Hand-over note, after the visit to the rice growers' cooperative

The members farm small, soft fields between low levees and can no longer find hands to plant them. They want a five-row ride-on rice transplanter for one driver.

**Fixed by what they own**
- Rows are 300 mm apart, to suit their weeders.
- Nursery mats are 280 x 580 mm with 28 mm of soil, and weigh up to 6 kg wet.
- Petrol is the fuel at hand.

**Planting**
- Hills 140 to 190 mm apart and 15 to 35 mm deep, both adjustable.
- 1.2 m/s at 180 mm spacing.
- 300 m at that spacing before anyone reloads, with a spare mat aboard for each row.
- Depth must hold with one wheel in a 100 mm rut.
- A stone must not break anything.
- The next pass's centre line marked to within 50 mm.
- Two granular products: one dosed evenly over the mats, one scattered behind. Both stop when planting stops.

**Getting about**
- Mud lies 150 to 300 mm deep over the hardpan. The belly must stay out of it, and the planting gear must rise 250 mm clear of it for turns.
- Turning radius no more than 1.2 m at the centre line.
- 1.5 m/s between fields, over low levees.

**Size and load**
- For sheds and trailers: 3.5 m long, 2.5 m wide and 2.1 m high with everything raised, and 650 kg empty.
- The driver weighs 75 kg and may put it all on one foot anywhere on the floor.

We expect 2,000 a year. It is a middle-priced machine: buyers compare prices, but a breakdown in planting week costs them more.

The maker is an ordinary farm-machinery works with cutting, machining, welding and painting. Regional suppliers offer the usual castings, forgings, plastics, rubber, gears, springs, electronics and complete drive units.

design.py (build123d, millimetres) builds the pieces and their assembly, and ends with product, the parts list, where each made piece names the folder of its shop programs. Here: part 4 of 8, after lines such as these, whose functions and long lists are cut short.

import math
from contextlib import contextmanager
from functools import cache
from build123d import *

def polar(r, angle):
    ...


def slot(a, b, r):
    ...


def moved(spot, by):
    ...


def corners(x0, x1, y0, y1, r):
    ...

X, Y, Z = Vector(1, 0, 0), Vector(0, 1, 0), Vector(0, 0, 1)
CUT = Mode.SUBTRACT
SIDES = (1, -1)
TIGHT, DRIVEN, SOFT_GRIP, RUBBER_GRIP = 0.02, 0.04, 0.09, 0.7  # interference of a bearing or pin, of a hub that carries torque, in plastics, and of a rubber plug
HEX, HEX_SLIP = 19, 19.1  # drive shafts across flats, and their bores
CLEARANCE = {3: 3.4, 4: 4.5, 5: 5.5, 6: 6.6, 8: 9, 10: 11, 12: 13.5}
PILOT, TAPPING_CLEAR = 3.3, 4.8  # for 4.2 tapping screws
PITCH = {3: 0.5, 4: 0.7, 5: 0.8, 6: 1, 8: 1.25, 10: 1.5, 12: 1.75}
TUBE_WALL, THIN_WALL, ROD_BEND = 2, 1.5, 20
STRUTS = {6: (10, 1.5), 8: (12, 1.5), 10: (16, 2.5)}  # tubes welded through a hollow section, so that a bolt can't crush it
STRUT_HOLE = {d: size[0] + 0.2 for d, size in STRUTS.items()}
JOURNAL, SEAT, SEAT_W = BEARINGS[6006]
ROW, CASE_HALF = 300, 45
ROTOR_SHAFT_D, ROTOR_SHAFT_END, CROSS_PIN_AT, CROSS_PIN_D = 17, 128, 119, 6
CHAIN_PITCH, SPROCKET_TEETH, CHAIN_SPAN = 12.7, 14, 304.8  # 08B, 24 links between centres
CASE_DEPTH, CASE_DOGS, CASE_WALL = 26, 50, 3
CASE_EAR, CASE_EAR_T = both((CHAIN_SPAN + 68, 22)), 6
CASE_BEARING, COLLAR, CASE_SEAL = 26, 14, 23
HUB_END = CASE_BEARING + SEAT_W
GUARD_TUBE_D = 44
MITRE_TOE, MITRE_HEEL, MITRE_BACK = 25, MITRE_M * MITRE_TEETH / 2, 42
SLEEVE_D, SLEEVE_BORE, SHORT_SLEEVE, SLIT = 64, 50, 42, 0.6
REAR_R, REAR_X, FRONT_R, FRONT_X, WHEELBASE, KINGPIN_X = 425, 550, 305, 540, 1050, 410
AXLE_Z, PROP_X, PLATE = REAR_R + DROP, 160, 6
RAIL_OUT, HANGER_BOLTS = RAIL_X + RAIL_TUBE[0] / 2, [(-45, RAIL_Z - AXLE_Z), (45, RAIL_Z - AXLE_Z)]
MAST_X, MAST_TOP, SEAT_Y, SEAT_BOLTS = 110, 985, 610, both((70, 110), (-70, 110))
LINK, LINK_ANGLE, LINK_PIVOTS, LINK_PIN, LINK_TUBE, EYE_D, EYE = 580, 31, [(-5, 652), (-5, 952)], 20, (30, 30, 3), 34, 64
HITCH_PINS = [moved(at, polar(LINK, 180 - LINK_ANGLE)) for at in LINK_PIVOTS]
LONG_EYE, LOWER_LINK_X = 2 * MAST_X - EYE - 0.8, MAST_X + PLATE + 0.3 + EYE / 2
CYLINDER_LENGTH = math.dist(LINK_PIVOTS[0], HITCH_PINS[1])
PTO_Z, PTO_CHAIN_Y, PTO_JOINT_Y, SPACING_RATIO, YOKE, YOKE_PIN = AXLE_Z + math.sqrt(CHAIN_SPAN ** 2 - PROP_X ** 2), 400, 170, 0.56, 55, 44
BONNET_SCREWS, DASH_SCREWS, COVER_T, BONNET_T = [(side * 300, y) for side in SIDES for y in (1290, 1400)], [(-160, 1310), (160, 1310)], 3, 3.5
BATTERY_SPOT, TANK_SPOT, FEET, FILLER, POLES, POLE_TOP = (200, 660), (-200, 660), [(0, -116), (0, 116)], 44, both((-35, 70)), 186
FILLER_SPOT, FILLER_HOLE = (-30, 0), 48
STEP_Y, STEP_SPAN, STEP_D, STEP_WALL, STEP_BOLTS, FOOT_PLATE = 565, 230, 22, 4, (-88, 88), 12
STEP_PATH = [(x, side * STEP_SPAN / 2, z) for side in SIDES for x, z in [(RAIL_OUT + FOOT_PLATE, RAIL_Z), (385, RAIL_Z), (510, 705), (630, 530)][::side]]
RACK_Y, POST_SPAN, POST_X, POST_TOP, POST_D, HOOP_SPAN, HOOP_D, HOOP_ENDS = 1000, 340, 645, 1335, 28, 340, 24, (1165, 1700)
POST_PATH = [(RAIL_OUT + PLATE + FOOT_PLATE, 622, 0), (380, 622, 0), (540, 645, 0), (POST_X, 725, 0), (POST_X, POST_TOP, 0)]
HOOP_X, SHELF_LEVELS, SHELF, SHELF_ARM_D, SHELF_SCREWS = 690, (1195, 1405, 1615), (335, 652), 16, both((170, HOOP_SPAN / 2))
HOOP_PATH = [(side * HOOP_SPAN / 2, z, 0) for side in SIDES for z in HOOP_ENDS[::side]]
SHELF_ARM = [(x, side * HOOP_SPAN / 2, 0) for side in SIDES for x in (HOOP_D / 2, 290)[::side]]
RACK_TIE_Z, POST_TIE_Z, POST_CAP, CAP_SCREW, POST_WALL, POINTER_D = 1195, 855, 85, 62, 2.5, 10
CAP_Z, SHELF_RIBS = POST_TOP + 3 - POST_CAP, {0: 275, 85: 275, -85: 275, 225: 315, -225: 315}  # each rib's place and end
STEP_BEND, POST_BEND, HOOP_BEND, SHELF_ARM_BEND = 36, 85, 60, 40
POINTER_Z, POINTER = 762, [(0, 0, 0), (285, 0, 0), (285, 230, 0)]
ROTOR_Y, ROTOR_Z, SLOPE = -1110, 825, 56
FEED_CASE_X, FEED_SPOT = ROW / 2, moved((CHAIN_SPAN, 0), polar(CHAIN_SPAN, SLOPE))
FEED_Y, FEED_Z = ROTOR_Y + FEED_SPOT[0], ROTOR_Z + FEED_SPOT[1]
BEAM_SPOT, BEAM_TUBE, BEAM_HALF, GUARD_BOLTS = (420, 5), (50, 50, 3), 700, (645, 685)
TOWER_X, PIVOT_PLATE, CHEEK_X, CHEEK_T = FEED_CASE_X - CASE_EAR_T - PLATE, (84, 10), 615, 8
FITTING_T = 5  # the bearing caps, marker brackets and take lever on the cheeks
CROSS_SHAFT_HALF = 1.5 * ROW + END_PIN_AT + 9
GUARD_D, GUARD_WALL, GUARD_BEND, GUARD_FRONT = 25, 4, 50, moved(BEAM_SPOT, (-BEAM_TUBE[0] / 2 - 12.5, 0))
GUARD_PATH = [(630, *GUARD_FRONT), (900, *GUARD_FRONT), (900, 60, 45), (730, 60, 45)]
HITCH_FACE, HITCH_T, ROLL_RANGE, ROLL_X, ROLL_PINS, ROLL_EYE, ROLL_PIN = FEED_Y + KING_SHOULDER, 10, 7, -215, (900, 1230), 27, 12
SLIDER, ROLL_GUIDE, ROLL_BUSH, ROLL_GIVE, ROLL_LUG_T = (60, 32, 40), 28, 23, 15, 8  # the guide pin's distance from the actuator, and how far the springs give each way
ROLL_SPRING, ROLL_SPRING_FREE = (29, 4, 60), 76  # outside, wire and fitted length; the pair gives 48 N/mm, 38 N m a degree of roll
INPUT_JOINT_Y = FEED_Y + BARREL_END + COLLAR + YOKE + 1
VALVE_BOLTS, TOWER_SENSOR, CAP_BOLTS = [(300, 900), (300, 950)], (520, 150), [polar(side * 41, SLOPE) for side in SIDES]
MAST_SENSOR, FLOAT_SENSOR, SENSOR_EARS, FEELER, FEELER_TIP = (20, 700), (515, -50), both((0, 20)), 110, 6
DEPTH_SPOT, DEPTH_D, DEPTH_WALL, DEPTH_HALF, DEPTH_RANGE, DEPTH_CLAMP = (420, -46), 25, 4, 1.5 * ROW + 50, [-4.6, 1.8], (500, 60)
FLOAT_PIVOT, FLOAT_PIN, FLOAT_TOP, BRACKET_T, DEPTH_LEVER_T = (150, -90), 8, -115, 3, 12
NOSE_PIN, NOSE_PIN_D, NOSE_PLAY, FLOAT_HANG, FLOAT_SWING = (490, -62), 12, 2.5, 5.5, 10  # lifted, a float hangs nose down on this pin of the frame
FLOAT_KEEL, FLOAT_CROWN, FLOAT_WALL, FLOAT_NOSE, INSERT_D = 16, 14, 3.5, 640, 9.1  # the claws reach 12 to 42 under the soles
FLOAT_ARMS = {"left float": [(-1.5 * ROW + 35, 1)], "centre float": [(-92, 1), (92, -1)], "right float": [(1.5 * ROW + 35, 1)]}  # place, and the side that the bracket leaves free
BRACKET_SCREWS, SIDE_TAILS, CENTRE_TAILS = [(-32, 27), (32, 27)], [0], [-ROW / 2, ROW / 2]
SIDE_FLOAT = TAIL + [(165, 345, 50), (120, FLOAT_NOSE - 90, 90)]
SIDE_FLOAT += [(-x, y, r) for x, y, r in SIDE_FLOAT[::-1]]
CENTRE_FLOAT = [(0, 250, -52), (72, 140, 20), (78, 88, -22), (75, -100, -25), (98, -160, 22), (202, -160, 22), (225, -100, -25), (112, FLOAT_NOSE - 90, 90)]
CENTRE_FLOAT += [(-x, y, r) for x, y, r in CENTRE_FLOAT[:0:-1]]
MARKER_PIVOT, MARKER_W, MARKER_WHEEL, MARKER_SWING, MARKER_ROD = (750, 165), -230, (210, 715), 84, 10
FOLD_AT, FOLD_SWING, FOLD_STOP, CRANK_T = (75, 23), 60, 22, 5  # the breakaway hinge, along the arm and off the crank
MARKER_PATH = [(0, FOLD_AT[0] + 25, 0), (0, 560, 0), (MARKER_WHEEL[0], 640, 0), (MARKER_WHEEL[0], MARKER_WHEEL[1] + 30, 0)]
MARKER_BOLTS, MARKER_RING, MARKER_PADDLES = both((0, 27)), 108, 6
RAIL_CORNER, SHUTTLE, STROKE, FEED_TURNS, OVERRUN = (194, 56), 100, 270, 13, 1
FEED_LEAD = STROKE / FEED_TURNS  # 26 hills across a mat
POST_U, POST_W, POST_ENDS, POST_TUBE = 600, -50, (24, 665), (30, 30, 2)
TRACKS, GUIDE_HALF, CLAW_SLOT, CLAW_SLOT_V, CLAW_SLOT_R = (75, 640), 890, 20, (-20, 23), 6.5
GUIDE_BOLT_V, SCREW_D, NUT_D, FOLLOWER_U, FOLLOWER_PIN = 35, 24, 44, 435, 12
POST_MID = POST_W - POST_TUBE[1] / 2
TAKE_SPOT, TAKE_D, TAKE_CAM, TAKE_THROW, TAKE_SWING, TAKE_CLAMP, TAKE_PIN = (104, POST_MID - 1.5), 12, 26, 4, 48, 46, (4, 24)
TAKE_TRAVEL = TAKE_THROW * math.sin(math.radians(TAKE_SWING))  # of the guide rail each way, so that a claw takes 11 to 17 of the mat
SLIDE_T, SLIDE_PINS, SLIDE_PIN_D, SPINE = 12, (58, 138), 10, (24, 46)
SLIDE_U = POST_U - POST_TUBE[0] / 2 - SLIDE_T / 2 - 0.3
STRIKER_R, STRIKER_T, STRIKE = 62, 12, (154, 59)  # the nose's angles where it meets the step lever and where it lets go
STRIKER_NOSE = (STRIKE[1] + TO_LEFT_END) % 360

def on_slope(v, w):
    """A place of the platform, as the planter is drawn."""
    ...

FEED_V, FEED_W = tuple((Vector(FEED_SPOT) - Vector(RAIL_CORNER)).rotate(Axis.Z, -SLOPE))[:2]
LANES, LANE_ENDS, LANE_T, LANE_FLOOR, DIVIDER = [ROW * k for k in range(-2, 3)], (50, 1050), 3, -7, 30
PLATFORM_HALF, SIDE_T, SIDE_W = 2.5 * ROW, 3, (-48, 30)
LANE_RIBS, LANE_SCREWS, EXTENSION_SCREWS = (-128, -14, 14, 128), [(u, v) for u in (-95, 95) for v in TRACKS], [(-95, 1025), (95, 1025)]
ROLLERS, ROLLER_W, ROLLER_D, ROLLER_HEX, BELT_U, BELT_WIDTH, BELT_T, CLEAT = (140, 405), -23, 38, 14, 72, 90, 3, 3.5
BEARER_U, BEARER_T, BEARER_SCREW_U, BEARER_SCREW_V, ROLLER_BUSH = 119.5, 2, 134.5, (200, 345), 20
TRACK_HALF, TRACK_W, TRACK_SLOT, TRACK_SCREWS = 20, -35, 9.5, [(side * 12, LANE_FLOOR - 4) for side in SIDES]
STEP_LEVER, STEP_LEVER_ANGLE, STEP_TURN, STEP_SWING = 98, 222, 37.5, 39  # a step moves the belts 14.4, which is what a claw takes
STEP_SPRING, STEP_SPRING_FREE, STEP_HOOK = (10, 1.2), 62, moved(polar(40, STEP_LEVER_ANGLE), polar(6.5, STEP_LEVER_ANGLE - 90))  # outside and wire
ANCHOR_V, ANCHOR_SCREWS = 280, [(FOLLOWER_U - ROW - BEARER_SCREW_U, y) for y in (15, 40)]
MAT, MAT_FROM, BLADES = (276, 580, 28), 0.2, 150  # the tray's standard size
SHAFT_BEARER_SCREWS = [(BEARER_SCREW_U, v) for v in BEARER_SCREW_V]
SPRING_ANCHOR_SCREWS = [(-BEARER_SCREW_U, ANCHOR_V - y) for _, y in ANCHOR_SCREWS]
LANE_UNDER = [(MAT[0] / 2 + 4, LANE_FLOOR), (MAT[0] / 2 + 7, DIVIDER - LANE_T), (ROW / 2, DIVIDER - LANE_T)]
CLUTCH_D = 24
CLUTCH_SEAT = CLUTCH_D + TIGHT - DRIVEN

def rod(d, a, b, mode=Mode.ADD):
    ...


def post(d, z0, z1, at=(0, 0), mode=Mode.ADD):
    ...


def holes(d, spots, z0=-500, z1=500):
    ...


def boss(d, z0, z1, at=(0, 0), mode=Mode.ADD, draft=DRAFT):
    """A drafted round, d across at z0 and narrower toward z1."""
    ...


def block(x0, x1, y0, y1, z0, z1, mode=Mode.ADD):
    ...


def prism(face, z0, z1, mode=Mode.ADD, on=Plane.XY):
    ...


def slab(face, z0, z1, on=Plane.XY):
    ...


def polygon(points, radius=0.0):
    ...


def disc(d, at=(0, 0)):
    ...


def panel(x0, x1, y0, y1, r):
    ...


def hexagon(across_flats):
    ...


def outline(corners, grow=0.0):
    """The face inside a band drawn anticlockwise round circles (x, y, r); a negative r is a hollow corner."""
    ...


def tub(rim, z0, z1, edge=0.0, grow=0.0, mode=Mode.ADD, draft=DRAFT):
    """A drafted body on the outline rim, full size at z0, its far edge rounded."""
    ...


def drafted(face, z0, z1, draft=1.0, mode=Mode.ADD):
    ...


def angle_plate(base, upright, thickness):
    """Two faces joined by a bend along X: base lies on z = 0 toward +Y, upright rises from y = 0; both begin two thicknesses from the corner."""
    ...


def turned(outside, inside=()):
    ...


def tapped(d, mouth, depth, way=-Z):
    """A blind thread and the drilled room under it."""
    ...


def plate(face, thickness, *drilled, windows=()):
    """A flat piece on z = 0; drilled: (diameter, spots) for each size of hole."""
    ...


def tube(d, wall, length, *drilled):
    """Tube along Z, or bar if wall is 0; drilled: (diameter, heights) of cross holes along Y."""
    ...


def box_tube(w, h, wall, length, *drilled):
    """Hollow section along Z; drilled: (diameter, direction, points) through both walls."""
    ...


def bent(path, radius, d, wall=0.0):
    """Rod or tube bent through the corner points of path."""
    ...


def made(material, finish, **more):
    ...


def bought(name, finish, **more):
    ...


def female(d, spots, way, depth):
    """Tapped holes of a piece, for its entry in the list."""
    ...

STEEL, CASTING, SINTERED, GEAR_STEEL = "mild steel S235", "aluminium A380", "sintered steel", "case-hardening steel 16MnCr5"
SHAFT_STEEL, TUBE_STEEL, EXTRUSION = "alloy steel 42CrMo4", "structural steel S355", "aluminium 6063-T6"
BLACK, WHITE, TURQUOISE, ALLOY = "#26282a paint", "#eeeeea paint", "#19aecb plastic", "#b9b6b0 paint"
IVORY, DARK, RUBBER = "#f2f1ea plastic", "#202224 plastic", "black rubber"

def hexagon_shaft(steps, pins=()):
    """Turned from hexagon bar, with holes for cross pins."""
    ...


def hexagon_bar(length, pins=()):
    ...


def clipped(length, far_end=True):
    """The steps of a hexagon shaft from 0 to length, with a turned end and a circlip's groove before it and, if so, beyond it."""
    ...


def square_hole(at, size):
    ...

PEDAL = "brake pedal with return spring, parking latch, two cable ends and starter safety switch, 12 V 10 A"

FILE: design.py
@bought(PEDAL, BLACK, material=STEEL, grams=600)
def make_brake_pedal():
    with BuildPart() as piece:
        rod(10, (-14.9, 0, 28), (14.9, 0, 28))
        prism(outline([(0, 28, 12), (-20, 140, 8)]), -6, 6, on=Plane.YZ)
        prism(outline(slot((-45, 125), (-5, 165), 6)), -45, 45, on=Plane.YZ)
    return piece.part


@bought("LED headlamp 12 V 9 W", "#e9ecee plastic", material="PC", grams=320, threads=female(6, [(0, 0, 0)], Z, 12))
def make_headlamp():
    with BuildPart() as piece:
        boss(34, 0, 25)
        prism(panel(-55, 55, 20, 85, 24), -35, 25, on=Plane.XZ)
        tapped(6, (0, 0, 0), 12, Z)
    return piece.part


def footed(size, corner):
    """A box with a foot at each end."""
    w, l, h = size
    prism(panel(-w / 2, w / 2, -l / 2, l / 2, corner), 0, h)
    prism(outline(slot(*FEET, 12)), 0, 12)
    holes(6, FEET)


@bought("lead battery BCI U1, 12 V 28 Ah, 196 x 131 x 183 over its posts, in its tray, with 40 A main fuse", DARK, material="PP", grams=8800, threads=female(6, [(*at, 0) for at in FEET], Z, 12))
def make_battery():
    with BuildPart() as piece:
        footed((131, 196, 162), 6)
        for at in POLES:
            boss(15, 162, POLE_TOP, at)
    return piece.part


@bought("petrol tank 4.5 l, with cap and tap", "#e9e6d8 plastic", material="HDPE", grams=1100, threads=female(6, [(*at, 0) for at in FEET], Z, 12))
def make_fuel_tank():
    with BuildPart() as piece:
        footed((145, 205, 165), 25)
        post(FILLER, 165, 228, FILLER_SPOT)
    return piece.part


# ---------------------------------------------------------------- steps and racks


@made(TUBE_STEEL, WHITE)
def make_step():
    return bent(STEP_PATH, STEP_BEND, STEP_D, STEP_WALL)


@made(STEEL, WHITE)
def make_step_plate():
    return plate(panel(-STEP_SPAN / 2 - 22, STEP_SPAN / 2 + 22, -25, 25, 8), FOOT_PLATE, (CLEARANCE[10], [(y, 0) for y in STEP_BOLTS]))


@made(STEEL, BLACK)
def make_rack_plate():
    """Symmetric, so that it fits either side."""
    offset = WHEELBASE - RACK_Y
    return plate(panel(-POST_SPAN / 2 - 26, POST_SPAN / 2 + 26, -22, 42, 8), FOOT_PLATE, (CLEARANCE[10], [(side * (offset + y), 0) for y, _ in HANGER_BOLTS[1:] for side in SIDES]),
                 windows=[outline(slot((-offset - HANGER_BOLTS[0][0], 0), (offset + HANGER_BOLTS[0][0], 0), CLEARANCE[10] / 2))])


@made(TUBE_STEEL, BLACK, threads=female(4, [(POST_X, CAP_Z + CAP_SCREW, POST_D / 2)], -Z, POST_WALL))
def make_rack_post():
    with BuildPart() as piece:
        add(bent(POST_PATH, POST_BEND, POST_D, POST_WALL))
        holes(4, [(POST_X, CAP_Z + CAP_SCREW)], 0)
    return piece.part


@made(STEEL, BLACK)
def make_post_tie():
    return tube(POINTER_D, 0, POST_SPAN + POST_D)


@made(STEEL, BLACK)
def make_rack_hoop():
    return bent(HOOP_PATH, HOOP_BEND, HOOP_D, TUBE_WALL)


@made(STEEL, BLACK)
def make_rack_tie():
    return plate(panel(0, HOOP_X - POST_X - (POST_D + HOOP_D) / 2, 0, 50, 1), PLATE)


@made(STEEL, BLACK)
def make_shelf_arm():
    with BuildPart() as piece:
        add(bent(SHELF_ARM, SHELF_ARM_BEND, SHELF_ARM_D, THIN_WALL))
        holes(PILOT, SHELF_SCREWS)
    return piece.part

@made("PP", TURQUOISE)
def make_post_cap(raw=False):
    """Four ribs centre it on the post, and a screw holds it."""
    side = slab(polygon([(POST_D / 2 + 0.5, 45), (21.5, 45), (21, POST_CAP - 2), (POST_D / 2 + 0.04, POST_CAP - 2), (POST_D / 2 + 0.04, POST_CAP - 6)]), -2, 2, Plane.XZ)
    taper = slab(polygon([(-0.6, 45), (0.6, 45), (1.1, POST_CAP), (-1.1, POST_CAP)]), 0, 24, Plane.YZ)
    with BuildPart() as piece:
        tub(corners(-24, 24, -24, 24, 12), 0, POST_CAP, 6, draft=1)
        tub(corners(-24, 24, -24, 24, 12), 0, POST_CAP - 3, 3, -3, CUT, 1)
        for angle in range(0, 360, 90):
            add(Rot(0, 0, angle) * (side & taper))
        if not raw:
            rod(CLEARANCE[4], (0, 0, CAP_SCREW), (0, -30, CAP_SCREW), CUT)
    return piece.part


def shelf_notches():
    half = SHELF_ARM_D / 2
    return [slab(polygon([(y - half - 1.5, -5), (y + half + 1.5, -5), (y + half, half), (y - half, half)]), 0, 24, Plane.YZ) for _, y in SHELF_SCREWS]


@made("PP", "#149bb4 plastic")
def make_shelf():
    """A ribbed tray with two lips along its outer edge and two at each end, 608 apart for a nursery tray; X points outward from the hoop."""
    wide, long = SHELF
    rim = corners(14, 14 + wide, -long / 2, long / 2, 18)
    lips = [corners(wide - 8, wide + 8, *sorted((side * 45, side * 235)), 6) for side in SIDES] + [corners(*span, *sorted((side * (long / 2 - 22), side * (long / 2 - 6))), 6) for side in SIDES for span in ((28, 150), (225, wide - 18))]
    with BuildPart() as piece:
        for mode, wall in ((Mode.ADD, 0), (CUT, COVER_T)):
            tub(rim, -4, COVER_T + SHELF_ARM_D / 2 - wall, 0, -wall, mode, 4)
            for lip in lips:
                tub(lip, 0, 42 - wall, 0, -wall, mode, 3)
        for y, end in SHELF_RIBS.items():
            drafted(polygon([(20, y - 1.1), (end, y - 1.1), (end, y + 1.1), (20, y + 1.1)]), SHELF_ARM_D / 2 + 1, -3)
        add(shelf_notches(), mode=CUT)
        holes(TAPPING_CLEAR, SHELF_SCREWS)
    return piece.part


@made(STEEL, BLACK)
def make_pointer():
    """The driver sights it on the last row."""
    return bent(POINTER, ROD_BEND, POINTER_D)


# ---------------------------------------------------------------- lift


@made(TUBE_STEEL, BLACK)
def make_link():
    with BuildPart() as piece:
        add(Pos(0, 0, 8 - LINK / 2) * box_tube(*LINK_TUBE, LINK - 16))
        for side in SIDES:
            rod(EYE_D, (-30, 0, side * LINK / 2), (30, 0, side * LINK / 2), CUT)
    return piece.part


@made(TUBE_STEEL, BLACK)
def make_link_brace():
    return box_tube(*LINK_TUBE, 2 * LOWER_LINK_X - LINK_TUBE[0])


@made(TUBE_STEEL, BLACK)
def make_link_eye():
    return tube(EYE_D, (EYE_D - LINK_PIN - 0.2) / 2, EYE)


@made(TUBE_STEEL, BLACK)
def make_long_eye():
    return tube(EYE_D, (EYE_D - LINK_PIN - 0.2) / 2, LONG_EYE)


CYLINDER = "hydraulic cylinder, single-acting, bore 45, rod 25, stroke 290, 10 MPa"
CYLINDER_STROKE, CYLINDER_SPARE, CYLINDER_PORT = 290, 4, Vector(0, -25, 70)


def barrel(d, bore, rod_d, eye, pin, wide, room):
    """Along Z from its eye; the piston runs between the two heights of room."""
    turned([(0.75 * eye, 0, eye), (d, eye, room[1] + 25)])
    rod(eye, (-wide / 2, 0, 0), (wide / 2, 0, 0))
    rod(pin + 0.1, (-wide, 0, 0), (wide, 0, 0), CUT)
    post(bore + 0.1, *room, mode=CUT)
    post(rod_d + 0.1, room[1], room[1] + 30, mode=CUT)


def piston(bore, rod_d, eye, pin, wide, start, length):
    turned([(bore, start, start + 25), (rod_d, start + 25, length)])
    rod(eye, (-wide / 2, 0, length), (wide / 2, 0, length))
    rod(pin + 0.1, (-wide, 0, length), (wide, 0, length), CUT)


@bought(CYLINDER, BLACK, material=TUBE_STEEL, grams=3600, threads=[{"male": False, "d": 14, "pitch": 1.5, "from": CYLINDER_PORT, "to": CYLINDER_PORT + Y * 15}])
def make_cylinder_barrel():
    with BuildPart() as piece:
        barrel(55, 45, 25, EYE_D, LINK_PIN, EYE, (90, 115 + CYLINDER_STROKE))
        for d, depth in ((23, -5), (14, 15), (6, 25)):
            rod(d, CYLINDER_PORT, CYLINDER_PORT + Y * depth, CUT)
        post(8, CYLINDER_PORT.Z - 5, 90, mode=CUT)
    return piece.part


@bought(CYLINDER, "chrome", material="steel C45", grams=2100)
def make_cylinder_rod():
    with BuildPart() as piece:
        piston(45, 25, EYE_D, LINK_PIN, EYE, 90 + CYLINDER_STROKE - CYLINDER_SPARE, CYLINDER_LENGTH)
    return piece.part


LIFT_LOCK = "ball cock with detented lever and hose-burst check, M14 x 1.5, 35 MPa"


@bought(LIFT_LOCK, "zinc steel", material="steel C45", grams=330, threads=[{"male": True, "d": 14, "pitch": 1.5, "from": [0, 0, 0], "to": [0, 0, -12]}])
def make_lift_lock():
    """Screwed straight into the cylinder. Shut, it holds the planter up for service and transport, whatever valve and hose do."""
    with BuildPart() as piece:
        turned([(14, -12, 0), (21, 0, 50), (16, 50, 62)], [(6, -12, 62)])
        prism(panel(-14, 14, -14, 14, 3), 12, 44)
        rod(10.1, (0, 0, 28), (14, 0, 28), CUT)
        rod(16.1, (-8, 0, 28), (8, 0, 28), CUT)
    return piece.part


@bought(LIFT_LOCK, "#c0281e paint", material="steel C45", grams=70)
def make_lock_lever():
    with BuildPart() as piece:
        rod(16, (-7.9, 0, 28), (7.9, 0, 28))
        rod(10, (0, 0, 28), (18, 0, 28))
        prism(outline([(0, 28, 9), (0, 105, 6)]), 17, 21, on=Plane.YZ)
        post(6, 0, 50, mode=CUT)
    return piece.part


@made(STEEL, BLACK)
def make_hitch_side():
    (y, low), (_, high) = HITCH_PINS
    back = HITCH_FACE + HITCH_T
    return plate(polygon([(back, low - 26), (y + 26, low - 26), (y + 26, high + 26), (back, high + 26)], 3), PLATE, (LINK_PIN + 0.2, HITCH_PINS))


@made(STEEL, BLACK)
def make_hitch_plate():
    """Seen from behind; the roll actuator's pin slides in the slot of its horn."""
    (_, low), (_, high), half, horn = *HITCH_PINS, MAST_X + PLATE + 8, ROLL_PINS[1]
    edge = [(-half + 8, low - 26), (half - 8, low - 26), (half - 8, low + 30), (half, low + 50), (half, high + 26), (-half, high + 26), (ROLL_X + 58, horn + 96), (ROLL_X - 2, horn + 96),
            (ROLL_X - 22, horn + 30), (ROLL_X - 22, horn - 30), (ROLL_X - 2, horn - 96), (-half, horn - 110), (-half, low + 50), (-half + 8, low + 30)]
    windows = [panel(-80, 80, *sorted((FEED_Z + side * 62, FEED_Z + side * 135)), 20) for side in SIDES]
    return plate(polygon(edge, 4), HITCH_T, (SLEEVE_D + 0.3, [(0, FEED_Z)]), windows=[*windows, outline(slot((ROLL_X, horn - ROLL_GIVE), (ROLL_X, horn + ROLL_GIVE), ROLL_PIN / 2 + 0.15))])


@made("aluminium 6061-T6", "aluminium")
def make_roll_slider():
    """Carries the actuator's pin between two springs, so that the floats roll the planter over a rut at once. Z is its guide pin."""
    wide, deep, high = SLIDER
    with BuildPart() as piece:
        block(deep / 2 - wide, deep / 2, -deep / 2, deep / 2, -high / 2, high / 2)
        holes(ROLL_BUSH, [(0, 0)])
        rod(ROLL_PIN + 0.1, (-ROLL_GUIDE, -deep, 0), (-ROLL_GUIDE, deep, 0), CUT)
    return piece.part


@made(STEEL, BLACK)
def make_roll_lug():
    return plate(panel(-21, 21, -SLIDER[1] / 2 - 0.3, 21, 2), ROLL_LUG_T, (LINK_PIN + 0.3, [(0, 0)]))


@made("spring steel", "blackened steel")
def make_roll_spring():
    return tube(*ROLL_SPRING)


ACTUATOR = "linear actuator with gear motor, 12 V 3 A, 1200 N, 7.5 mm/s, stroke 60, self-locking"


@bought(ACTUATOR, DARK, material=CASTING, grams=850)
def make_roll_actuator():
    with BuildPart() as piece:
        barrel(26, 20, 14, 22, ROLL_PIN, ROLL_EYE, (150, 235))
        prism(outline([(0, 0, 12), (0, 40, 21)]), 50, 80)
        post(38, 80, 160, (0, 40))
    return piece.part


@bought(ACTUATOR, "stainless steel", material="stainless steel 304", grams=240)
def make_roll_rod():
    with BuildPart() as piece:
        piston(20, 14, 22, ROLL_PIN, ROLL_EYE, 180, ROLL_PINS[1] - ROLL_PINS[0])
    return piece.part


CARDAN = "telescopic Cardan shaft, 200 N m, hexagon 19 ends, 560 to 680 long"


def fork():
    """From the middle of its cross, along Z; the cross lies along X."""
    for side in SIDES:
        prism(outline([(0, 0, 10), (0, 26, 12)]), *sorted((side * 19.1, side * 27)), on=Plane.YZ)
    block(-27, 27, -13, 13, 28, 38)
    rod(12.1, (-25, 0, 0), (25, 0, 0), CUT)


@bought(CARDAN, "blackened steel", material="steel C45", grams=330)
def make_yoke():
    with BuildPart() as piece:
        fork()
        post(32, 30, YOKE)
        prism(hexagon(HEX + 0.04), 30, YOKE, CUT)
        rod(CROSS_PIN_D, (0, -HEX, YOKE_PIN), (0, HEX, YOKE_PIN), CUT)
    return piece.part


@bought(CARDAN, "steel", material="steel C45", grams=95)
def make_cross():
    with BuildPart() as piece:
        Box(16, 16, 16)
        for way in (X, Y):
            rod(12, way * -24.9, way * 24.9)
    return piece.part


@bought(CARDAN, "#e7b416 paint", material="steel C45", grams=1500)
def make_cardan_tube():
    with BuildPart() as piece:
        fork()
        post(32, 30, 440)
        prism(hexagon(HEX + 0.1), 60, 440, CUT)
    return piece.part


@bought(CARDAN, "blackened steel", material="steel C45", grams=1350)
def make_cardan_bar():
    with BuildPart() as piece:
        fork()
        prism(hexagon(HEX), 30, 480)
    return piece.part


# ---------------------------------------------------------------- planter frame


def beam_hole():
    return square_hole(BEAM_SPOT, BEAM_TUBE[0])


@made(TUBE_STEEL, BLACK)
def make_beam():
    return box_tube(*BEAM_TUBE, 2 * BEAM_HALF, (STRUT_HOLE[8], X, [(0, 0, BEAM_HALF + side * x) for side in SIDES for x in GUARD_BOLTS]))


@made(TUBE_STEEL, BLACK)
def make_beam_strut():
    return tube(*STRUTS[8], BEAM_TUBE[0])


@made(STEEL, BLACK)
def make_lug_plate():
    return plate(polygon([(357, -36), (395, -66), (445, -66), (458, -36), (458, 42), (357, 38)], 8), PLATE, (CLEARANCE[8], CASE_EAR), (DEPTH_D + 0.3, [DEPTH_SPOT]), windows=[beam_hole()])


def feed_ears():
    return [moved((CHAIN_SPAN, 0), tuple(Vector(at).rotate(Axis.Z, SLOPE))[:2]) for at in CASE_EAR]


@made(STEEL, BLACK)
def make_tower_plate():
    """Its hook takes the ear of the feed's chain case, and its slot the depth lever's clamp."""
    edge = [(388, -30), (462, -30), (500, -80), (530, -80), (572, 10), (572, 300), (545, 322), (498, 345), (476, 312), (531, 272), (533, 228), (388, 18)]
    reach = Vector(DEPTH_CLAMP) - Vector(DEPTH_SPOT)
    ends = [moved(DEPTH_SPOT, tuple(reach.rotate(Axis.Z, -turn))[:2]) for turn in DEPTH_RANGE]
    return plate(polygon(edge, 6), PLATE, (CLEARANCE[8], feed_ears()), (CLEARANCE[6], [TOWER_SENSOR] + [moved(FLOAT_SENSOR, at) for at in SENSOR_EARS]), windows=[beam_hole(), outline(slot(*ends, 5.2))])


@made(STEEL, BLACK)
def make_pivot_plate():
    return plate(panel(-TOWER_X, TOWER_X, -48, 46, 2), PIVOT_PLATE[1], (SLEEVE_D + 0.3, [(0, 0)]))


@made(STEEL, BLACK)
def make_roll_ear():
    reach = -ROLL_X - TOWER_X - PLATE
    return plate(polygon([(-16, -14), (reach, -18), (reach, 50), (-16, 14)], 3), PLATE, (ROLL_PIN + 0.2, [(0, 0)]))


TAKE_ARC = [on_slope(*moved(TAKE_SPOT, polar(TAKE_CLAMP, k * TAKE_SWING - 90))) for k in (-1, 0, 1)]


@made(STEEL, BLACK)
def make_cheek_plate():
    edge = [on_slope(175, POST_W - 10), on_slope(155, POST_W - 24), on_slope(35, POST_W - 24), (380, -32), (462, -32), (522, 95), (530, 250), on_slope(410, POST_W - 35), on_slope(410, POST_W - 10)]
    window = polygon([on_slope(165, POST_W - 45), (400, 62), (465, 62), (478, 165), on_slope(245, POST_W - 45)], 12)
    return plate(polygon(edge, 8), CHEEK_T, (NUT_D + 4, [FEED_SPOT]), (CLEARANCE[6], [moved(FEED_SPOT, at) for at in CAP_BOLTS]),
                 windows=[beam_hole(), window, SlotArc(Edge.make_three_point_arc(*TAKE_ARC), 6.3).face()])


@made(STEEL, "zinc steel")
def make_bearing_cap():
    """Drawn against the cheek by two bolts, it holds an end bearing of the feed shaft in its sleeve."""
    return plate(outline([(*CAP_BOLTS[0], 9), (0, 0, SLEEVE_D / 2), (*CAP_BOLTS[1], 9), (0, 0, SLEEVE_D / 2)]), FITTING_T, (48, [(0, 0)]), (CLEARANCE[6], CAP_BOLTS))


@made(STEEL, BLACK)
def make_platform_post():
    return box_tube(*POST_TUBE, POST_ENDS[1] - POST_ENDS[0], (STRUT_HOLE[6], Y, [(0, 0, v - POST_ENDS[0]) for v in TRACKS]),
                    (SLIDE_PIN_D + 0.2, X, [(0, 0, v - POST_ENDS[0]) for v in SLIDE_PINS]), (TAKE_D + 0.3, X, [(0, POST_MID - TAKE_SPOT[1], TAKE_SPOT[0] - POST_ENDS[0])]))


@made(TUBE_STEEL, BLACK)
def make_post_strut():
    return tube(*STRUTS[6], POST_TUBE[1])


@made(STEEL, BLACK)
def make_shaft_guard():
    return tube(GUARD_TUBE_D, TUBE_WALL, ROW - 2 * CASE_HALF)


@made(SHAFT_STEEL, "steel")
def make_cross_shaft():
    return hexagon_bar(2 * CROSS_SHAFT_HALF, (9, 2 * CROSS_SHAFT_HALF - 9))


@made(SHAFT_STEEL, "steel")
def make_upper_shaft():
    return hexagon_bar(CHEEK_X + CHEEK_T + SHORT_SLEEVE + FEED_CASE_X)


INPUT_SHAFT = clipped(INPUT_JOINT_Y - FEED_Y - MITRE_TOE - 31, far_end=False)


@made(SHAFT_STEEL, "steel")
def make_input_shaft():
    return hexagon_shaft(INPUT_SHAFT, [INPUT_JOINT_Y - FEED_Y - MITRE_TOE - YOKE_PIN])


STRIKER_SCREW = Vector(polar(1, 30 + 60 * round((STRIKER_NOSE + 150) / 60)))  # on the flat behind the nose


@made(SINTERED, "blackened steel", threads=female(6, [STRIKER_SCREW * 18 + Z * STRIKER_T / 2], -STRIKER_SCREW, 18 - HEX_SLIP / 2))
def make_striker(raw=False):
    """Steps the mat belts as the platform reaches the end of its stroke."""
    with BuildPart() as piece:
        prism(outline([(0, 0, 18), (*polar(STRIKER_R - 5, STRIKER_NOSE), 5)]), 0, STRIKER_T)
        prism(hexagon(HEX_SLIP), 0, STRIKER_T, CUT)
        if not raw:
            rod(6, Z * STRIKER_T / 2, STRIKER_SCREW * 20 + Z * STRIKER_T / 2, CUT)
    return piece.part


FEED_SCREW = "self-reversing lead screw 24, lead 20.8, stroke 270, with follower nut"
FOLLOWER_X = SHUTTLE + FOLLOWER_U


@bought(FEED_SCREW, "steel", material=GEAR_STEEL)
def make_feed_screw():
    """Its two helices cross every half lead."""
    lean = math.degrees(math.atan(FEED_LEAD / 2 / SCREW_D))
    with BuildPart() as piece:
        turned([(CASE_SEAL - 0.5, FEED_CASE_X + HUB_END + 0.1, FEED_CASE_X + CASE_DOGS + 1), (SCREW_D, FEED_CASE_X + CASE_DOGS + 1, CHEEK_X + CHEEK_T + SHORT_SLEEVE - SEAT_W - COLLAR)])
        prism(hexagon(HEX), FEED_CASE_X, CHEEK_X + CHEEK_T + SHORT_SLEEVE)
        for k in range(FEED_TURNS + 1):
            with Locations(Pos(0, 0, FOLLOWER_U - STROKE / 2 + k * FEED_LEAD) * Rot(lean, 0, 0)):
                add(tube(2 * SCREW_D, SCREW_D / 2 + 3, 4.5), mode=CUT)
    return piece.part


@bought(FEED_SCREW, "bronze", material="phosphor bronze")
def make_follower_nut():
    with BuildPart() as piece:
        turned([(NUT_D, -16, 16)], [(SCREW_D + 0.1, -16, 16)])
        block(-FOLLOWER_PIN / 2 - 0.1, FOLLOWER_PIN / 2 + 0.1, SCREW_D / 2 + 1.8, NUT_D, -FOLLOWER_PIN / 2 - 0.1, FOLLOWER_PIN / 2 + 0.1, CUT)
    return piece.part


def guard(side):
    with BuildPart() as piece:
        add(bent([(side * x, y, z) for x, y, z in GUARD_PATH], GUARD_BEND, GUARD_D, GUARD_WALL))
        for x in GUARD_BOLTS:
            rod(CLEARANCE[8], (side * x, GUARD_FRONT[0] - 20, GUARD_FRONT[1]), (side * x, GUARD_FRONT[0] + 20, GUARD_FRONT[1]), CUT)
    return piece.part


@made(TUBE_STEEL, WHITE)
def make_right_guard():
    return guard(1)


@made(TUBE_STEEL, WHITE)
def make_left_guard():
    return guard(-1)


# ---------------------------------------------------------------- floats


@made(TUBE_STEEL, BLACK)
def make_depth_shaft():
    return tube(DEPTH_D, DEPTH_WALL, 2 * DEPTH_HALF)


@made(TUBE_STEEL, BLACK)
def make_depth_arm():
    return plate(outline([(*DEPTH_SPOT, 19), (*FLOAT_PIVOT, 12), (380, -64, 16)]), PLATE, (DEPTH_D + 0.3, [DEPTH_SPOT]), (FLOAT_PIN + 0.2, [FLOAT_PIVOT]))


@made(TUBE_STEEL, BLACK)
def make_depth_lever():
    return plate(outline([(*DEPTH_SPOT, 19), (482, -42, 22), (*DEPTH_CLAMP, 18), (505, 105, 9), (448, -14, -14)]), DEPTH_LEVER_T, (DEPTH_D + 0.3, [DEPTH_SPOT]), (10.2, [DEPTH_CLAMP]))


def float_angle(upright):
    angle_plate(polygon([(-44, 2 * BRACKET_T), (44, 2 * BRACKET_T), (44, 40), (-44, 40)]), polygon([(-44, 14), (-44, 2 * BRACKET_T), (44, 2 * BRACKET_T), (44, 14), *upright]), BRACKET_T)
    holes(CLEARANCE[6], BRACKET_SCREWS)


@made(STEEL, "zinc steel")
def make_float_bracket():
    high = FLOAT_PIVOT[1] - FLOAT_TOP
    with BuildPart() as piece:
        float_angle([(16, high + 12), (-16, high + 12)])
        rod(FLOAT_PIN + 0.2, (0, -1, high), (0, 4, high), CUT)
    return piece.part


NOSE_ON_FLOAT = (Vector(NOSE_PIN) - Vector(FLOAT_PIVOT)).rotate(Axis.Z, FLOAT_HANG)  # from the float's pivot


@made(STEEL, "zinc steel")
def make_float_guide():
    """Its slot lets the float lie level at every depth, and pitch 1.5 degrees or more each way from there."""
    top = NOSE_ON_FLOAT.Y + FLOAT_PIVOT[1] - FLOAT_TOP
    drop = NOSE_ON_FLOAT.rotate(Axis.Z, -FLOAT_SWING) - NOSE_ON_FLOAT
    with BuildPart() as piece:
        float_angle([(20, top + 16), (-20, top + 16)])
        prism(outline(slot((0, top - NOSE_PLAY + 0.02), (drop.X, top + drop.Y + NOSE_PLAY), NOSE_PIN_D / 2 + NOSE_PLAY)), -4, 1, CUT, Plane.XZ)
    return piece.part


@made(STEEL, BLACK)
def make_float_hanger():
    """Welded to the front of the beam."""
    face = BEAM_SPOT[0] + BEAM_TUBE[0] / 2
    return plate(outline([(face + 1, BEAM_SPOT[1] + 18, 1), (face + 1, BEAM_SPOT[1] - 18, 1), (*NOSE_PIN, 15), (face + 22, BEAM_SPOT[1] + 4, 15)]), PLATE, (NOSE_PIN_D + 0.2, [NOSE_PIN]))


@bought("wide washer 12 x 32 x 3", "zinc steel", material=STEEL)
def make_guide_washer():
    return tube(32, 9.7, 3)


@bought("closed-end rivet nut M6, knurled, small head", "stainless steel", material="stainless steel 304", threads=female(6, [(0, 0, 0)], -Z, 11))
def make_rivet_nut():
    with BuildPart() as piece:
        turned([(INSERT_D + 4 * TIGHT, -17, 0)])
        tapped(6, (0, 0, 0), 11)
    return piece.part


def float_body(rim, tails, wall=0.0, mode=Mode.ADD):
    """Parted at z = 0; the keel rises at the nose."""
    with BuildPart(mode=Mode.PRIVATE) as body:
        tub(rim, 0, wall - FLOAT_KEEL, 10 - wall, -wall, draft=8)
        prism(polygon([(FLOAT_NOSE - 170, wall - FLOAT_KEEL - 1), (FLOAT_NOSE + 5, wall - 9), (FLOAT_NOSE + 5, -50)]), -300, 300, CUT, Plane.YZ)
        tub(rim, 0, FLOAT_CROWN - wall, 7 - wall, -wall, draft=8)
        for x in tails:
            tub(corners(x - 42, x + 42, -172, -80, 18), 0, FLOAT_CROWN + 20 - wall, 8 - wall, -wall, draft=10)
    add(body.part, mode=mode)


def float_mounts(arms):
    """Piece, place and direction of each bracket on a float."""
    beside = lambda x, way: x - way * (PLATE / 2 + 0.2)
    return [(make_float_bracket, beside(x, way), 0, way) for x, way in arms] + [(make_float_guide, beside(*arms[0]), NOSE_ON_FLOAT.X, 1)]


def float_screws(arms):
    return [(x - way * across, FLOAT_PIVOT[0] + y + along) for _, x, y, way in float_mounts(arms) for along, across in BRACKET_SCREWS]


def hollow_float(rim, tails, arms):
    with BuildPart() as piece:
        float_body(rim, tails)
        float_body(rim, tails, FLOAT_WALL, CUT)
        holes(INSERT_D, float_screws(arms), 0)
    return piece.part


@made("HDPE", "#1f5f55 plastic")
def make_side_float():
    return hollow_float(SIDE_FLOAT, SIDE_TAILS, [(FLOAT_ARMS["right float"][0][0] - 1.5 * ROW, 1)])


@made("HDPE", "#1f5f55 plastic")
def make_centre_float():
    return hollow_float(CENTRE_FLOAT, CENTRE_TAILS, FLOAT_ARMS["centre float"])


# ---------------------------------------------------------------- markers

MARKER_MOTOR = "worm gear motor, 12 V 3 A, 12 N m, 7 rpm, self-locking, with cam limit switches at 0 and 84 degrees"


@made(STEEL, BLACK)
def make_marker_bracket():
    return plate(panel(CHEEK_X + CHEEK_T - MARKER_PIVOT[0], 40, -38, 45, 3), FITTING_T, (CLEARANCE[6], MARKER_BOLTS), windows=[outline(slot((0, 0), (50, 0), 11.5))])


@bought(MARKER_MOTOR, DARK, material=CASTING, grams=1150, threads=female(6, [(*at, 0) for at in MARKER_BOLTS], Z, 10))
def make_marker_motor():
    with BuildPart() as piece:
        turned([(22, -5, 0), (72, 0, 42)])
        rod(26, (0, 20, 28), (0, 50, 28))
        rod(54, (0, 48, 28), (0, 135, 28))
        post(14.1, -5, 20, mode=CUT)
        post(20.1, 12, 20, mode=CUT)
        for at in MARKER_BOLTS:
            tapped(6, (*at, 0), 10, Z)
    return piece.part


@bought(MARKER_MOTOR, "steel", material="steel C45", grams=70, threads=[{"male": True, "d": 8, "pitch": PITCH[8], "from": [0, 0, -17], "to": [0, 0, -29]}])
def make_marker_spindle():
    with BuildPart() as piece:
        turned([(8, -29, -12), (14, -12, 12.1), (20, 12.1, 19.9)])
        prism(hexagon(11), -17, -12)
    return piece.part


@made(TUBE_STEEL, "zinc steel")
def make_marker_crank():
    return plate(panel(-23, 23, -16, 46, 8), CRANK_T, windows=[hexagon(11.2)])


@made(TUBE_STEEL, "zinc steel")
def make_marker_ear():
    """Stands on the crank; the leaf's stop pin runs in its slot."""
    with BuildPart() as piece:
        with BuildSketch():
            add(polygon([(-8, 0), (95, 0), (95, 36), (74, 54), (48, 54), (-8, 10)], 3))
            SlotArc(Edge.make_three_point_arc(*(moved(FOLD_AT, polar(FOLD_STOP, 180 - k * FOLD_SWING / 2)) for k in range(3))), 6.2, mode=CUT)
        extrude(amount=CRANK_T)
        holes(10.2, [FOLD_AT])
    return piece.part


@made(TUBE_STEEL, "zinc steel")
def make_marker_leaf():
    stop = moved(FOLD_AT, (-FOLD_STOP, 0))
    return plate(outline([(*stop, 9), (*FOLD_AT, 17), (*moved(FOLD_AT, (70, 0)), 10), (*FOLD_AT, 17)]), PLATE, (10.2, [FOLD_AT]), (6 - TIGHT, [stop]))


@bought("disc spring 28 x 10.2 x 1.5, 3.5 kN", "blackened steel", material="spring steel")
def make_disc_spring():
    """Drawn pressed; it lets the marker's hinge slip at about 15 N m, 25 N of drag at the wheel."""
    return tube(28, 8.9, 1.7)


@made(TUBE_STEEL, "zinc steel")
def make_marker_arm():
    return bent(MARKER_PATH, ROD_BEND, MARKER_ROD)


@bought("clamp collar 10 x 22 x 9", "zinc steel", material=STEEL)
def make_collar():
    return tube(22, 6, 9)

@made("PP", "#bfdde0 plastic")
def make_marker_wheel():
    """Rim, spokes and rounded paddles each stand on a flat web."""
    blade = [(MARKER_RING - 1, 0, 2), (MARKER_RING + 20, 2, 2), (MARKER_RING + 38, 14, 2), (MARKER_RING + 19.5, 6.1, -2.1)]
    with BuildPart() as piece:
        boss(2 * MARKER_RING, 0, 16, draft=1)
        boss(2 * MARKER_RING - 7.5, 16, 3, mode=CUT, draft=1)
        boss(2 * MARKER_RING - 28, 3, 0, mode=CUT, draft=1)
        boss(19, 0, 30, draft=1)
        with BuildPart(mode=Mode.PRIVATE) as arm:
            drafted(outline(blade), 0, 42, 0.7)
            prism(panel(0, MARKER_RING + 41, -30, 41.5, 20), -30, 30, Mode.INTERSECT, Plane.XZ)
            drafted(polygon([(7, -6), (MARKER_RING - 2, -6), (MARKER_RING - 2, 0), *(at[:2] for at in blade[1:3]), (MARKER_RING - 4, 18), (MARKER_RING - 4, 6), (7, 6)]), 0, 3)
            drafted(polygon([(7, -1.7), (MARKER_RING - 2, -1.7), (MARKER_RING - 2, 1.7), (7, 1.7)]), 0, 13)
        with PolarLocations(0, MARKER_PADDLES):
            add(arm.part)
        boss(MARKER_ROD + 0.9, 30, 0, mode=CUT, draft=0.5)
    return piece.part


# ---------------------------------------------------------------- platform


def guide_section():
    """Bed, lip and spine; X up the slope, Y out of it."""
    outer = polygon([(-3, 35), (-3, -3), (SPINE[0], -3), (SPINE[0], POST_W), (SPINE[1], POST_W), (SPINE[1], 0), (0, 0), (0, 32), (3, 32), (3, 35)], 0.8)
    return outer - panel(SPINE[0] + 3, SPINE[1] - 3, POST_W + 10, -3, 1.5)


@made(EXTRUSION, "aluminium", threads=female(6, [(GUIDE_BOLT_V, POST_W, side * SLIDE_U) for side in SIDES], Y, 10))
def make_guide_rail():
    with BuildPart() as piece:
        prism(guide_section(), -GUIDE_HALF, GUIDE_HALF)
        for u in LANES:
            prism(panel(*CLAW_SLOT_V, u - CLAW_SLOT / 2, u + CLAW_SLOT / 2, CLAW_SLOT_R), -40, 10, CUT, Plane.XZ)
        for side in SIDES:
            rod(6, (GUIDE_BOLT_V, POST_W, side * SLIDE_U), (GUIDE_BOLT_V, POST_W + 11, side * SLIDE_U), CUT)
    return piece.part


@made("aluminium 6061-T6", "aluminium")
def make_rail_slide():
    """Carries the guide rail on two pins of a post; an eccentric lies in its fork. X up the slope, Y out of it."""
    (v, w), half, end, top = TAKE_SPOT, TAKE_CAM / 2 + 0.1, SLIDE_PINS[1] + 18, POST_W - 2
    floor = w - TAKE_THROW - half - 0.5
    edge = [(SPINE[0], POST_W), (SPINE[0], POST_W - POST_TUBE[1]), (SPINE[1], POST_W - POST_TUBE[1]), (v - half, floor - 13), (end, floor - 13), (end, top), (v + half, top), (v + half, floor), (v - half, floor), (v - half, top), (SPINE[1] + 6, top), (SPINE[1], POST_W)]
    with BuildPart() as piece:
        prism(polygon(edge, 2), 0, SLIDE_T)
        for pin in SLIDE_PINS:
            prism(outline(slot((pin - TAKE_TRAVEL, POST_MID), (pin + TAKE_TRAVEL, POST_MID), SLIDE_PIN_D / 2 + 0.1)), 0, SLIDE_T, CUT)
        rod(CLEARANCE[6], (GUIDE_BOLT_V, POST_W, SLIDE_T / 2), (GUIDE_BOLT_V, floor, SLIDE_T / 2), CUT)
    return piece.part


@made(STEEL, "zinc steel")
def make_take_shaft():
    return tube(TAKE_D, 0, 2 * CHEEK_X + CHEEK_T + 2 * FITTING_T, (TAKE_PIN[0], [CHEEK_X + side * SLIDE_U for side in SIDES]))


@made(STEEL, "zinc steel")
def make_take_eccentric():
    with BuildPart() as piece:
        prism(disc(TAKE_CAM, (0, -TAKE_THROW)), 0, SLIDE_T)
        holes(TAKE_D + 0.1, [(0, 0)])
        rod(TAKE_PIN[0], (0, -TAKE_CAM, SLIDE_T / 2), (0, TAKE_CAM, SLIDE_T / 2), CUT)
    return piece.part


@made(STEEL, "zinc steel", threads=female(6, [(0, -TAKE_CLAMP, 0)], Z, FITTING_T))
def make_take_lever():
    """Sets the seedling quantity of all rows; a wing screw clamps it through the cheek's slot. It hangs under its shaft, clear of the shuttling side cover."""
    return plate(polygon([(-10, -2.5), (-8, -90), (8, -90), (10, -2.5)], 2), FITTING_T, (TAKE_D + 0.2, [(0, 0)]), (6, [(0, -TAKE_CLAMP)]))


def track_section():
    half = [(TRACK_SLOT, TRACK_W), (TRACK_HALF, TRACK_W), (TRACK_HALF, LANE_FLOOR)]
    room = [(TRACK_HALF - 3, LANE_FLOOR - 8), (TRACK_HALF - 3, TRACK_W + 3), (TRACK_SLOT, TRACK_W + 3)]
    face = polygon(half + [(-v, w) for v, w in half[::-1] + room[::-1]] + room, 0.6)
    return face - [disc(PILOT, at) for at in TRACK_SCREWS]


@made(EXTRUSION, "aluminium")
def make_track():
    with BuildPart() as piece:
        prism(track_section(), -PLATFORM_HALF, PLATFORM_HALF)
        for u in (lane + at[0] for lane in LANES for at in LANE_SCREWS[::2]):
            rod(PILOT, (0, LANE_FLOOR, u), (0, LANE_FLOOR - 9, u), CUT)
    return piece.part


@made("acetal (POM)", IVORY)
def make_shoe(raw=False):
    """Runs in a track; its hollow holds the nut."""
    neck, head, under, top = TRACK_SLOT - 0.3, TRACK_HALF - 3.3, TRACK_W + 3.1, LANE_FLOOR - 8.2
    half = [(neck, POST_W), (neck, under), (head, under), (head, under + 3.5), (neck, under + 3.5), (neck, top), (5.4, top), (5.4, POST_W + 3.8)]
    with BuildPart() as piece:
        for side in SIDES:
            drafted(polygon(half + [(-v, w) for v, w in half[::-1]]), 0, side * (PLATFORM_HALF - POST_U - STROKE / 2 - OVERRUN), 0.5)
        if not raw:
            rod(CLEARANCE[6], (0, POST_W - 1, 0), (0, POST_W + 5, 0), CUT)
    return piece.part


def belt_windows():
    reach = ROLLER_D / 2 + BELT_T + CLEAT + 3
    return [panel(side * BELT_U - BELT_WIDTH / 2 - 0.3, side * BELT_U + BELT_WIDTH / 2 + 0.3, ROLLERS[0] - reach, ROLLERS[1] + reach, 3) for side in SIDES]


def ribs(spots, v0, v1, floor):
    for u in spots:
        drafted(polygon([(u - 1.5, v0), (u + 1.5, v0), (u + 1.5, v1), (u - 1.5, v1)]), floor - 1, 0, 3)


@made("PP", IVORY)
def make_lane():
    """The edges of two lanes make a divider."""
    foot, floor = LANE_UNDER[0][0] - LANE_T, LANE_FLOOR + LANE_T
    half = [*LANE_UNDER, (ROW / 2, DIVIDER), (foot + 3.2, DIVIDER), (foot + 0.2, floor)]
    with BuildPart() as piece:
        prism(polygon(half + [(-u, w) for u, w in half[::-1]]), -LANE_ENDS[1], -LANE_ENDS[0], on=Plane.XZ)
        tub(corners(-ROW, ROW, *LANE_ENDS, 5), LANE_FLOOR, DIVIDER + 1, mode=Mode.INTERSECT, draft=1)
        ribs(LANE_RIBS, LANE_ENDS[0] + 2, LANE_ENDS[1] - 2, floor)
        ribs((-72, -45, 45, 72), ROLLERS[1] + 35, LANE_ENDS[1] - 2, floor)
        for window in belt_windows():
            prism(window, LANE_FLOOR, 1, CUT)
        holes(TAPPING_CLEAR, LANE_SCREWS + EXTENSION_SCREWS + SHAFT_BEARER_SCREWS + SPRING_ANCHOR_SCREWS)
    return piece.part


@made("PP", TURQUOISE)
def make_extension():
    """Carries the upper mat's end."""
    with BuildPart() as piece:
        tub(corners(-125, 125, LANE_ENDS[1] - 50, 2 * MAT[1] + 5, 25), LANE_FLOOR, LANE_FLOOR - 4)
        for at in EXTENSION_SCREWS:
            boss(9, LANE_FLOOR - 3, LANE_FLOOR - 11, at, draft=1)
        ribs((-110, -72, -14, 14, 72, 110), LANE_ENDS[1] + 2, 2 * MAT[1] - 10, LANE_FLOOR)
        holes(PILOT, EXTENSION_SCREWS)
    return piece.part


def roller_section():
    face = disc(ROLLER_D) - hexagon(ROLLER_HEX + 0.3)
    ring = disc(ROLLER_D - 4) - disc(ROLLER_HEX + 6)
    return face - (ring - [Rot(0, 0, 120 * k) * polygon([(0, -1), (ROLLER_D, -1), (ROLLER_D, 1), (0, 1)]) for k in range(3)])


@made(EXTRUSION, "aluminium")
def make_roller():
    return plate(roller_section(), BELT_WIDTH)


@made(EXTRUSION, "aluminium")
def make_roller_shaft():
    return plate(hexagon(ROLLER_HEX), 2 * (PLATFORM_HALF + SIDE_T))


@made("acetal (POM)", IVORY)
def make_roller_bush():
    """Its flange lies inside the side plate, and its closed end holds the shaft."""
    with BuildPart() as piece:
        post(28, -2.3, -0.3)
        post(ROLLER_BUSH - 0.2, -0.3, SIDE_T + 2.2)
        prism(hexagon(ROLLER_HEX + 0.1), -3, SIDE_T + 0.2, CUT)
    return piece.part


@made("acetal (POM)", IVORY)
def make_lane_bush():
    """Its flange lies between a roller and a shaft bearer."""
    with BuildPart() as piece:
        post(26, -2.1, -0.1)
        post(ROLLER_BUSH - 0.2, -0.1, BEARER_T + 0.4)
        prism(hexagon(ROLLER_HEX + 0.1), -3, 3, CUT)
    return piece.part


@made("galvanised steel DX51D", "zinc steel")
def make_shaft_bearer():
    """Hangs under each lane; it bears both roller shafts, and holds them apart against the belts. X runs up the slope, Z down from the lane."""
    t, (v0, v1), deep, wide = BEARER_T, ROLLERS, LANE_FLOOR - ROLLER_W, LANE_UNDER[0][0] - BEARER_U
    with BuildPart() as piece:
        angle_plate(polygon([(v0 + 35, 2 * t), (v1 - 35, 2 * t), (v1 - 35, wide), (v0 + 35, wide)]), polygon([(v0 + 35, 2 * t), (v1 - 35, 2 * t), (v1 - 35, deep), (v0 + 35, deep)]), t)
        prism(outline(slot((v0, deep), (v1, deep), deep - 2 * t - 1)), -t, 0, on=Plane.XZ)
        for v in ROLLERS:
            prism(disc(2 * deep - 1, (v, deep)), -t, 0, on=Plane.XZ)
            rod(ROLLER_BUSH, (v, -1, deep), (v, t + 1, deep), CUT)
        holes(PILOT, [(v, BEARER_SCREW_U - BEARER_U) for v in BEARER_SCREW_V])
    return piece.part


@bought("cleated rubber belt, endless, 89 x 635, stretch fit", "black rubber", material="rubber")
def make_mat_belt():
    """Stretched 2% onto its rollers, which float on their shafts, each in its own window; its cleats stand above the ribs, in the mat."""
    run, top, edges = slot((ROLLERS[0], 0), (ROLLERS[1], 0), ROLLER_D / 2), ROLLER_D / 2 + BELT_T, (0.5, BELT_WIDTH - 0.5)
    with BuildPart() as piece:
        prism(outline(run, BELT_T), *edges)
        for v in range(ROLLERS[0] + 10, ROLLERS[1], 35):
            block(v - 2, v + 2, -top - CLEAT, top + CLEAT, *edges)
        prism(outline(run), 0, BELT_WIDTH, CUT)
    return piece.part


CLUTCH = "one-way roller clutch 24 x 16, hexagon 14 bore, 15 N m"


@bought(CLUTCH, "steel", material="bearing steel 100Cr6")
def make_clutch_hub():
    with BuildPart() as piece:
        turned([(19, -8, -3), (21, -3, 3), (19, 3, 8)])
        prism(hexagon(ROLLER_HEX - 2 * TIGHT), -8, 8, CUT)
    return piece.part


@bought(CLUTCH, "steel", material="bearing steel 100Cr6")
def make_clutch_ring():
    with BuildPart() as piece:
        post(CLUTCH_D + TIGHT, -8, 8)
        post(19.1, -8, 8, mode=CUT)
        post(21.1, -3.05, 3.05, mode=CUT)
    return piece.part


@made(STEEL, "zinc steel")
def make_step_lever():
    """A spring draws it back over the clutch; its two horns meet the lane's floor at the ends of its swing."""
    gap, reach = LANE_FLOOR - ROLLER_W - 4, 28
    rise = math.degrees(math.asin(gap / reach))
    horns = [polar(reach, 180 - rise), polar(reach, rise - STEP_SWING)]
    with BuildPart() as piece:
        for end, r in ((polar(STEP_LEVER, STEP_LEVER_ANGLE), 5), (horns[0], 4), (horns[1], 4)):
            prism(outline([(0, 0, 15.5), (*end, r)]), -2, 2)
        holes(CLUTCH_SEAT, [(0, 0)])
        holes(3, [STEP_HOOK])
    return piece.part


STEP_SPRING_RUN = Vector(moved((ROLLERS[1] - ANCHOR_V, 0), STEP_HOOK))  # from hole to hole


@made("stainless steel 304", "stainless steel")
def make_step_spring():
    """Its hooks, which reach into the holes of anchor and lever, are left out"""
    return tube(*STEP_SPRING, STEP_SPRING_RUN.length - 9.5)


@made("galvanised steel DX51D", "zinc steel")
def make_spring_anchor():
    t, deep = BEARER_T, LANE_FLOOR - ROLLER_W
    with BuildPart() as piece:
        angle_plate(*(polygon([(-7, 2 * t), (7, 2 * t), (7, end), (-7, end)]) for end in (47, deep + 5)), t)
        holes(PILOT, ANCHOR_SCREWS)
        rod(3, (0, -1, deep), (0, t + 1, deep), CUT)
    return piece.part


@made(STEEL, "zinc steel")
def make_follower_bar():
    return plate(panel(-12.5, 12.5, TRACKS[0] - 18, TRACKS[1] + 18, 3), 8, (CLEARANCE[6], [(0, v) for v in TRACKS]))


@made(STEEL, "zinc steel")
def make_follower_pin():
    with BuildPart() as piece:
        Box(FOLLOWER_PIN, FOLLOWER_PIN, math.floor(TRACK_W - 8 - FEED_W - SCREW_D / 2 - 2), align=(Align.CENTER, Align.CENTER, Align.MIN))
    return piece.part


@bought("T-slot nut M6, 32 x 20 x 6", "zinc steel", material=STEEL, threads=female(6, [(0, 0, 0)], Z, 6))
def make_slot_nut():
    return plate(panel(-10, 10, -16, 16, 2), 6, (6, [(0, 0)]))


def clip_screw(spot):
    return moved(spot, (0, -16))
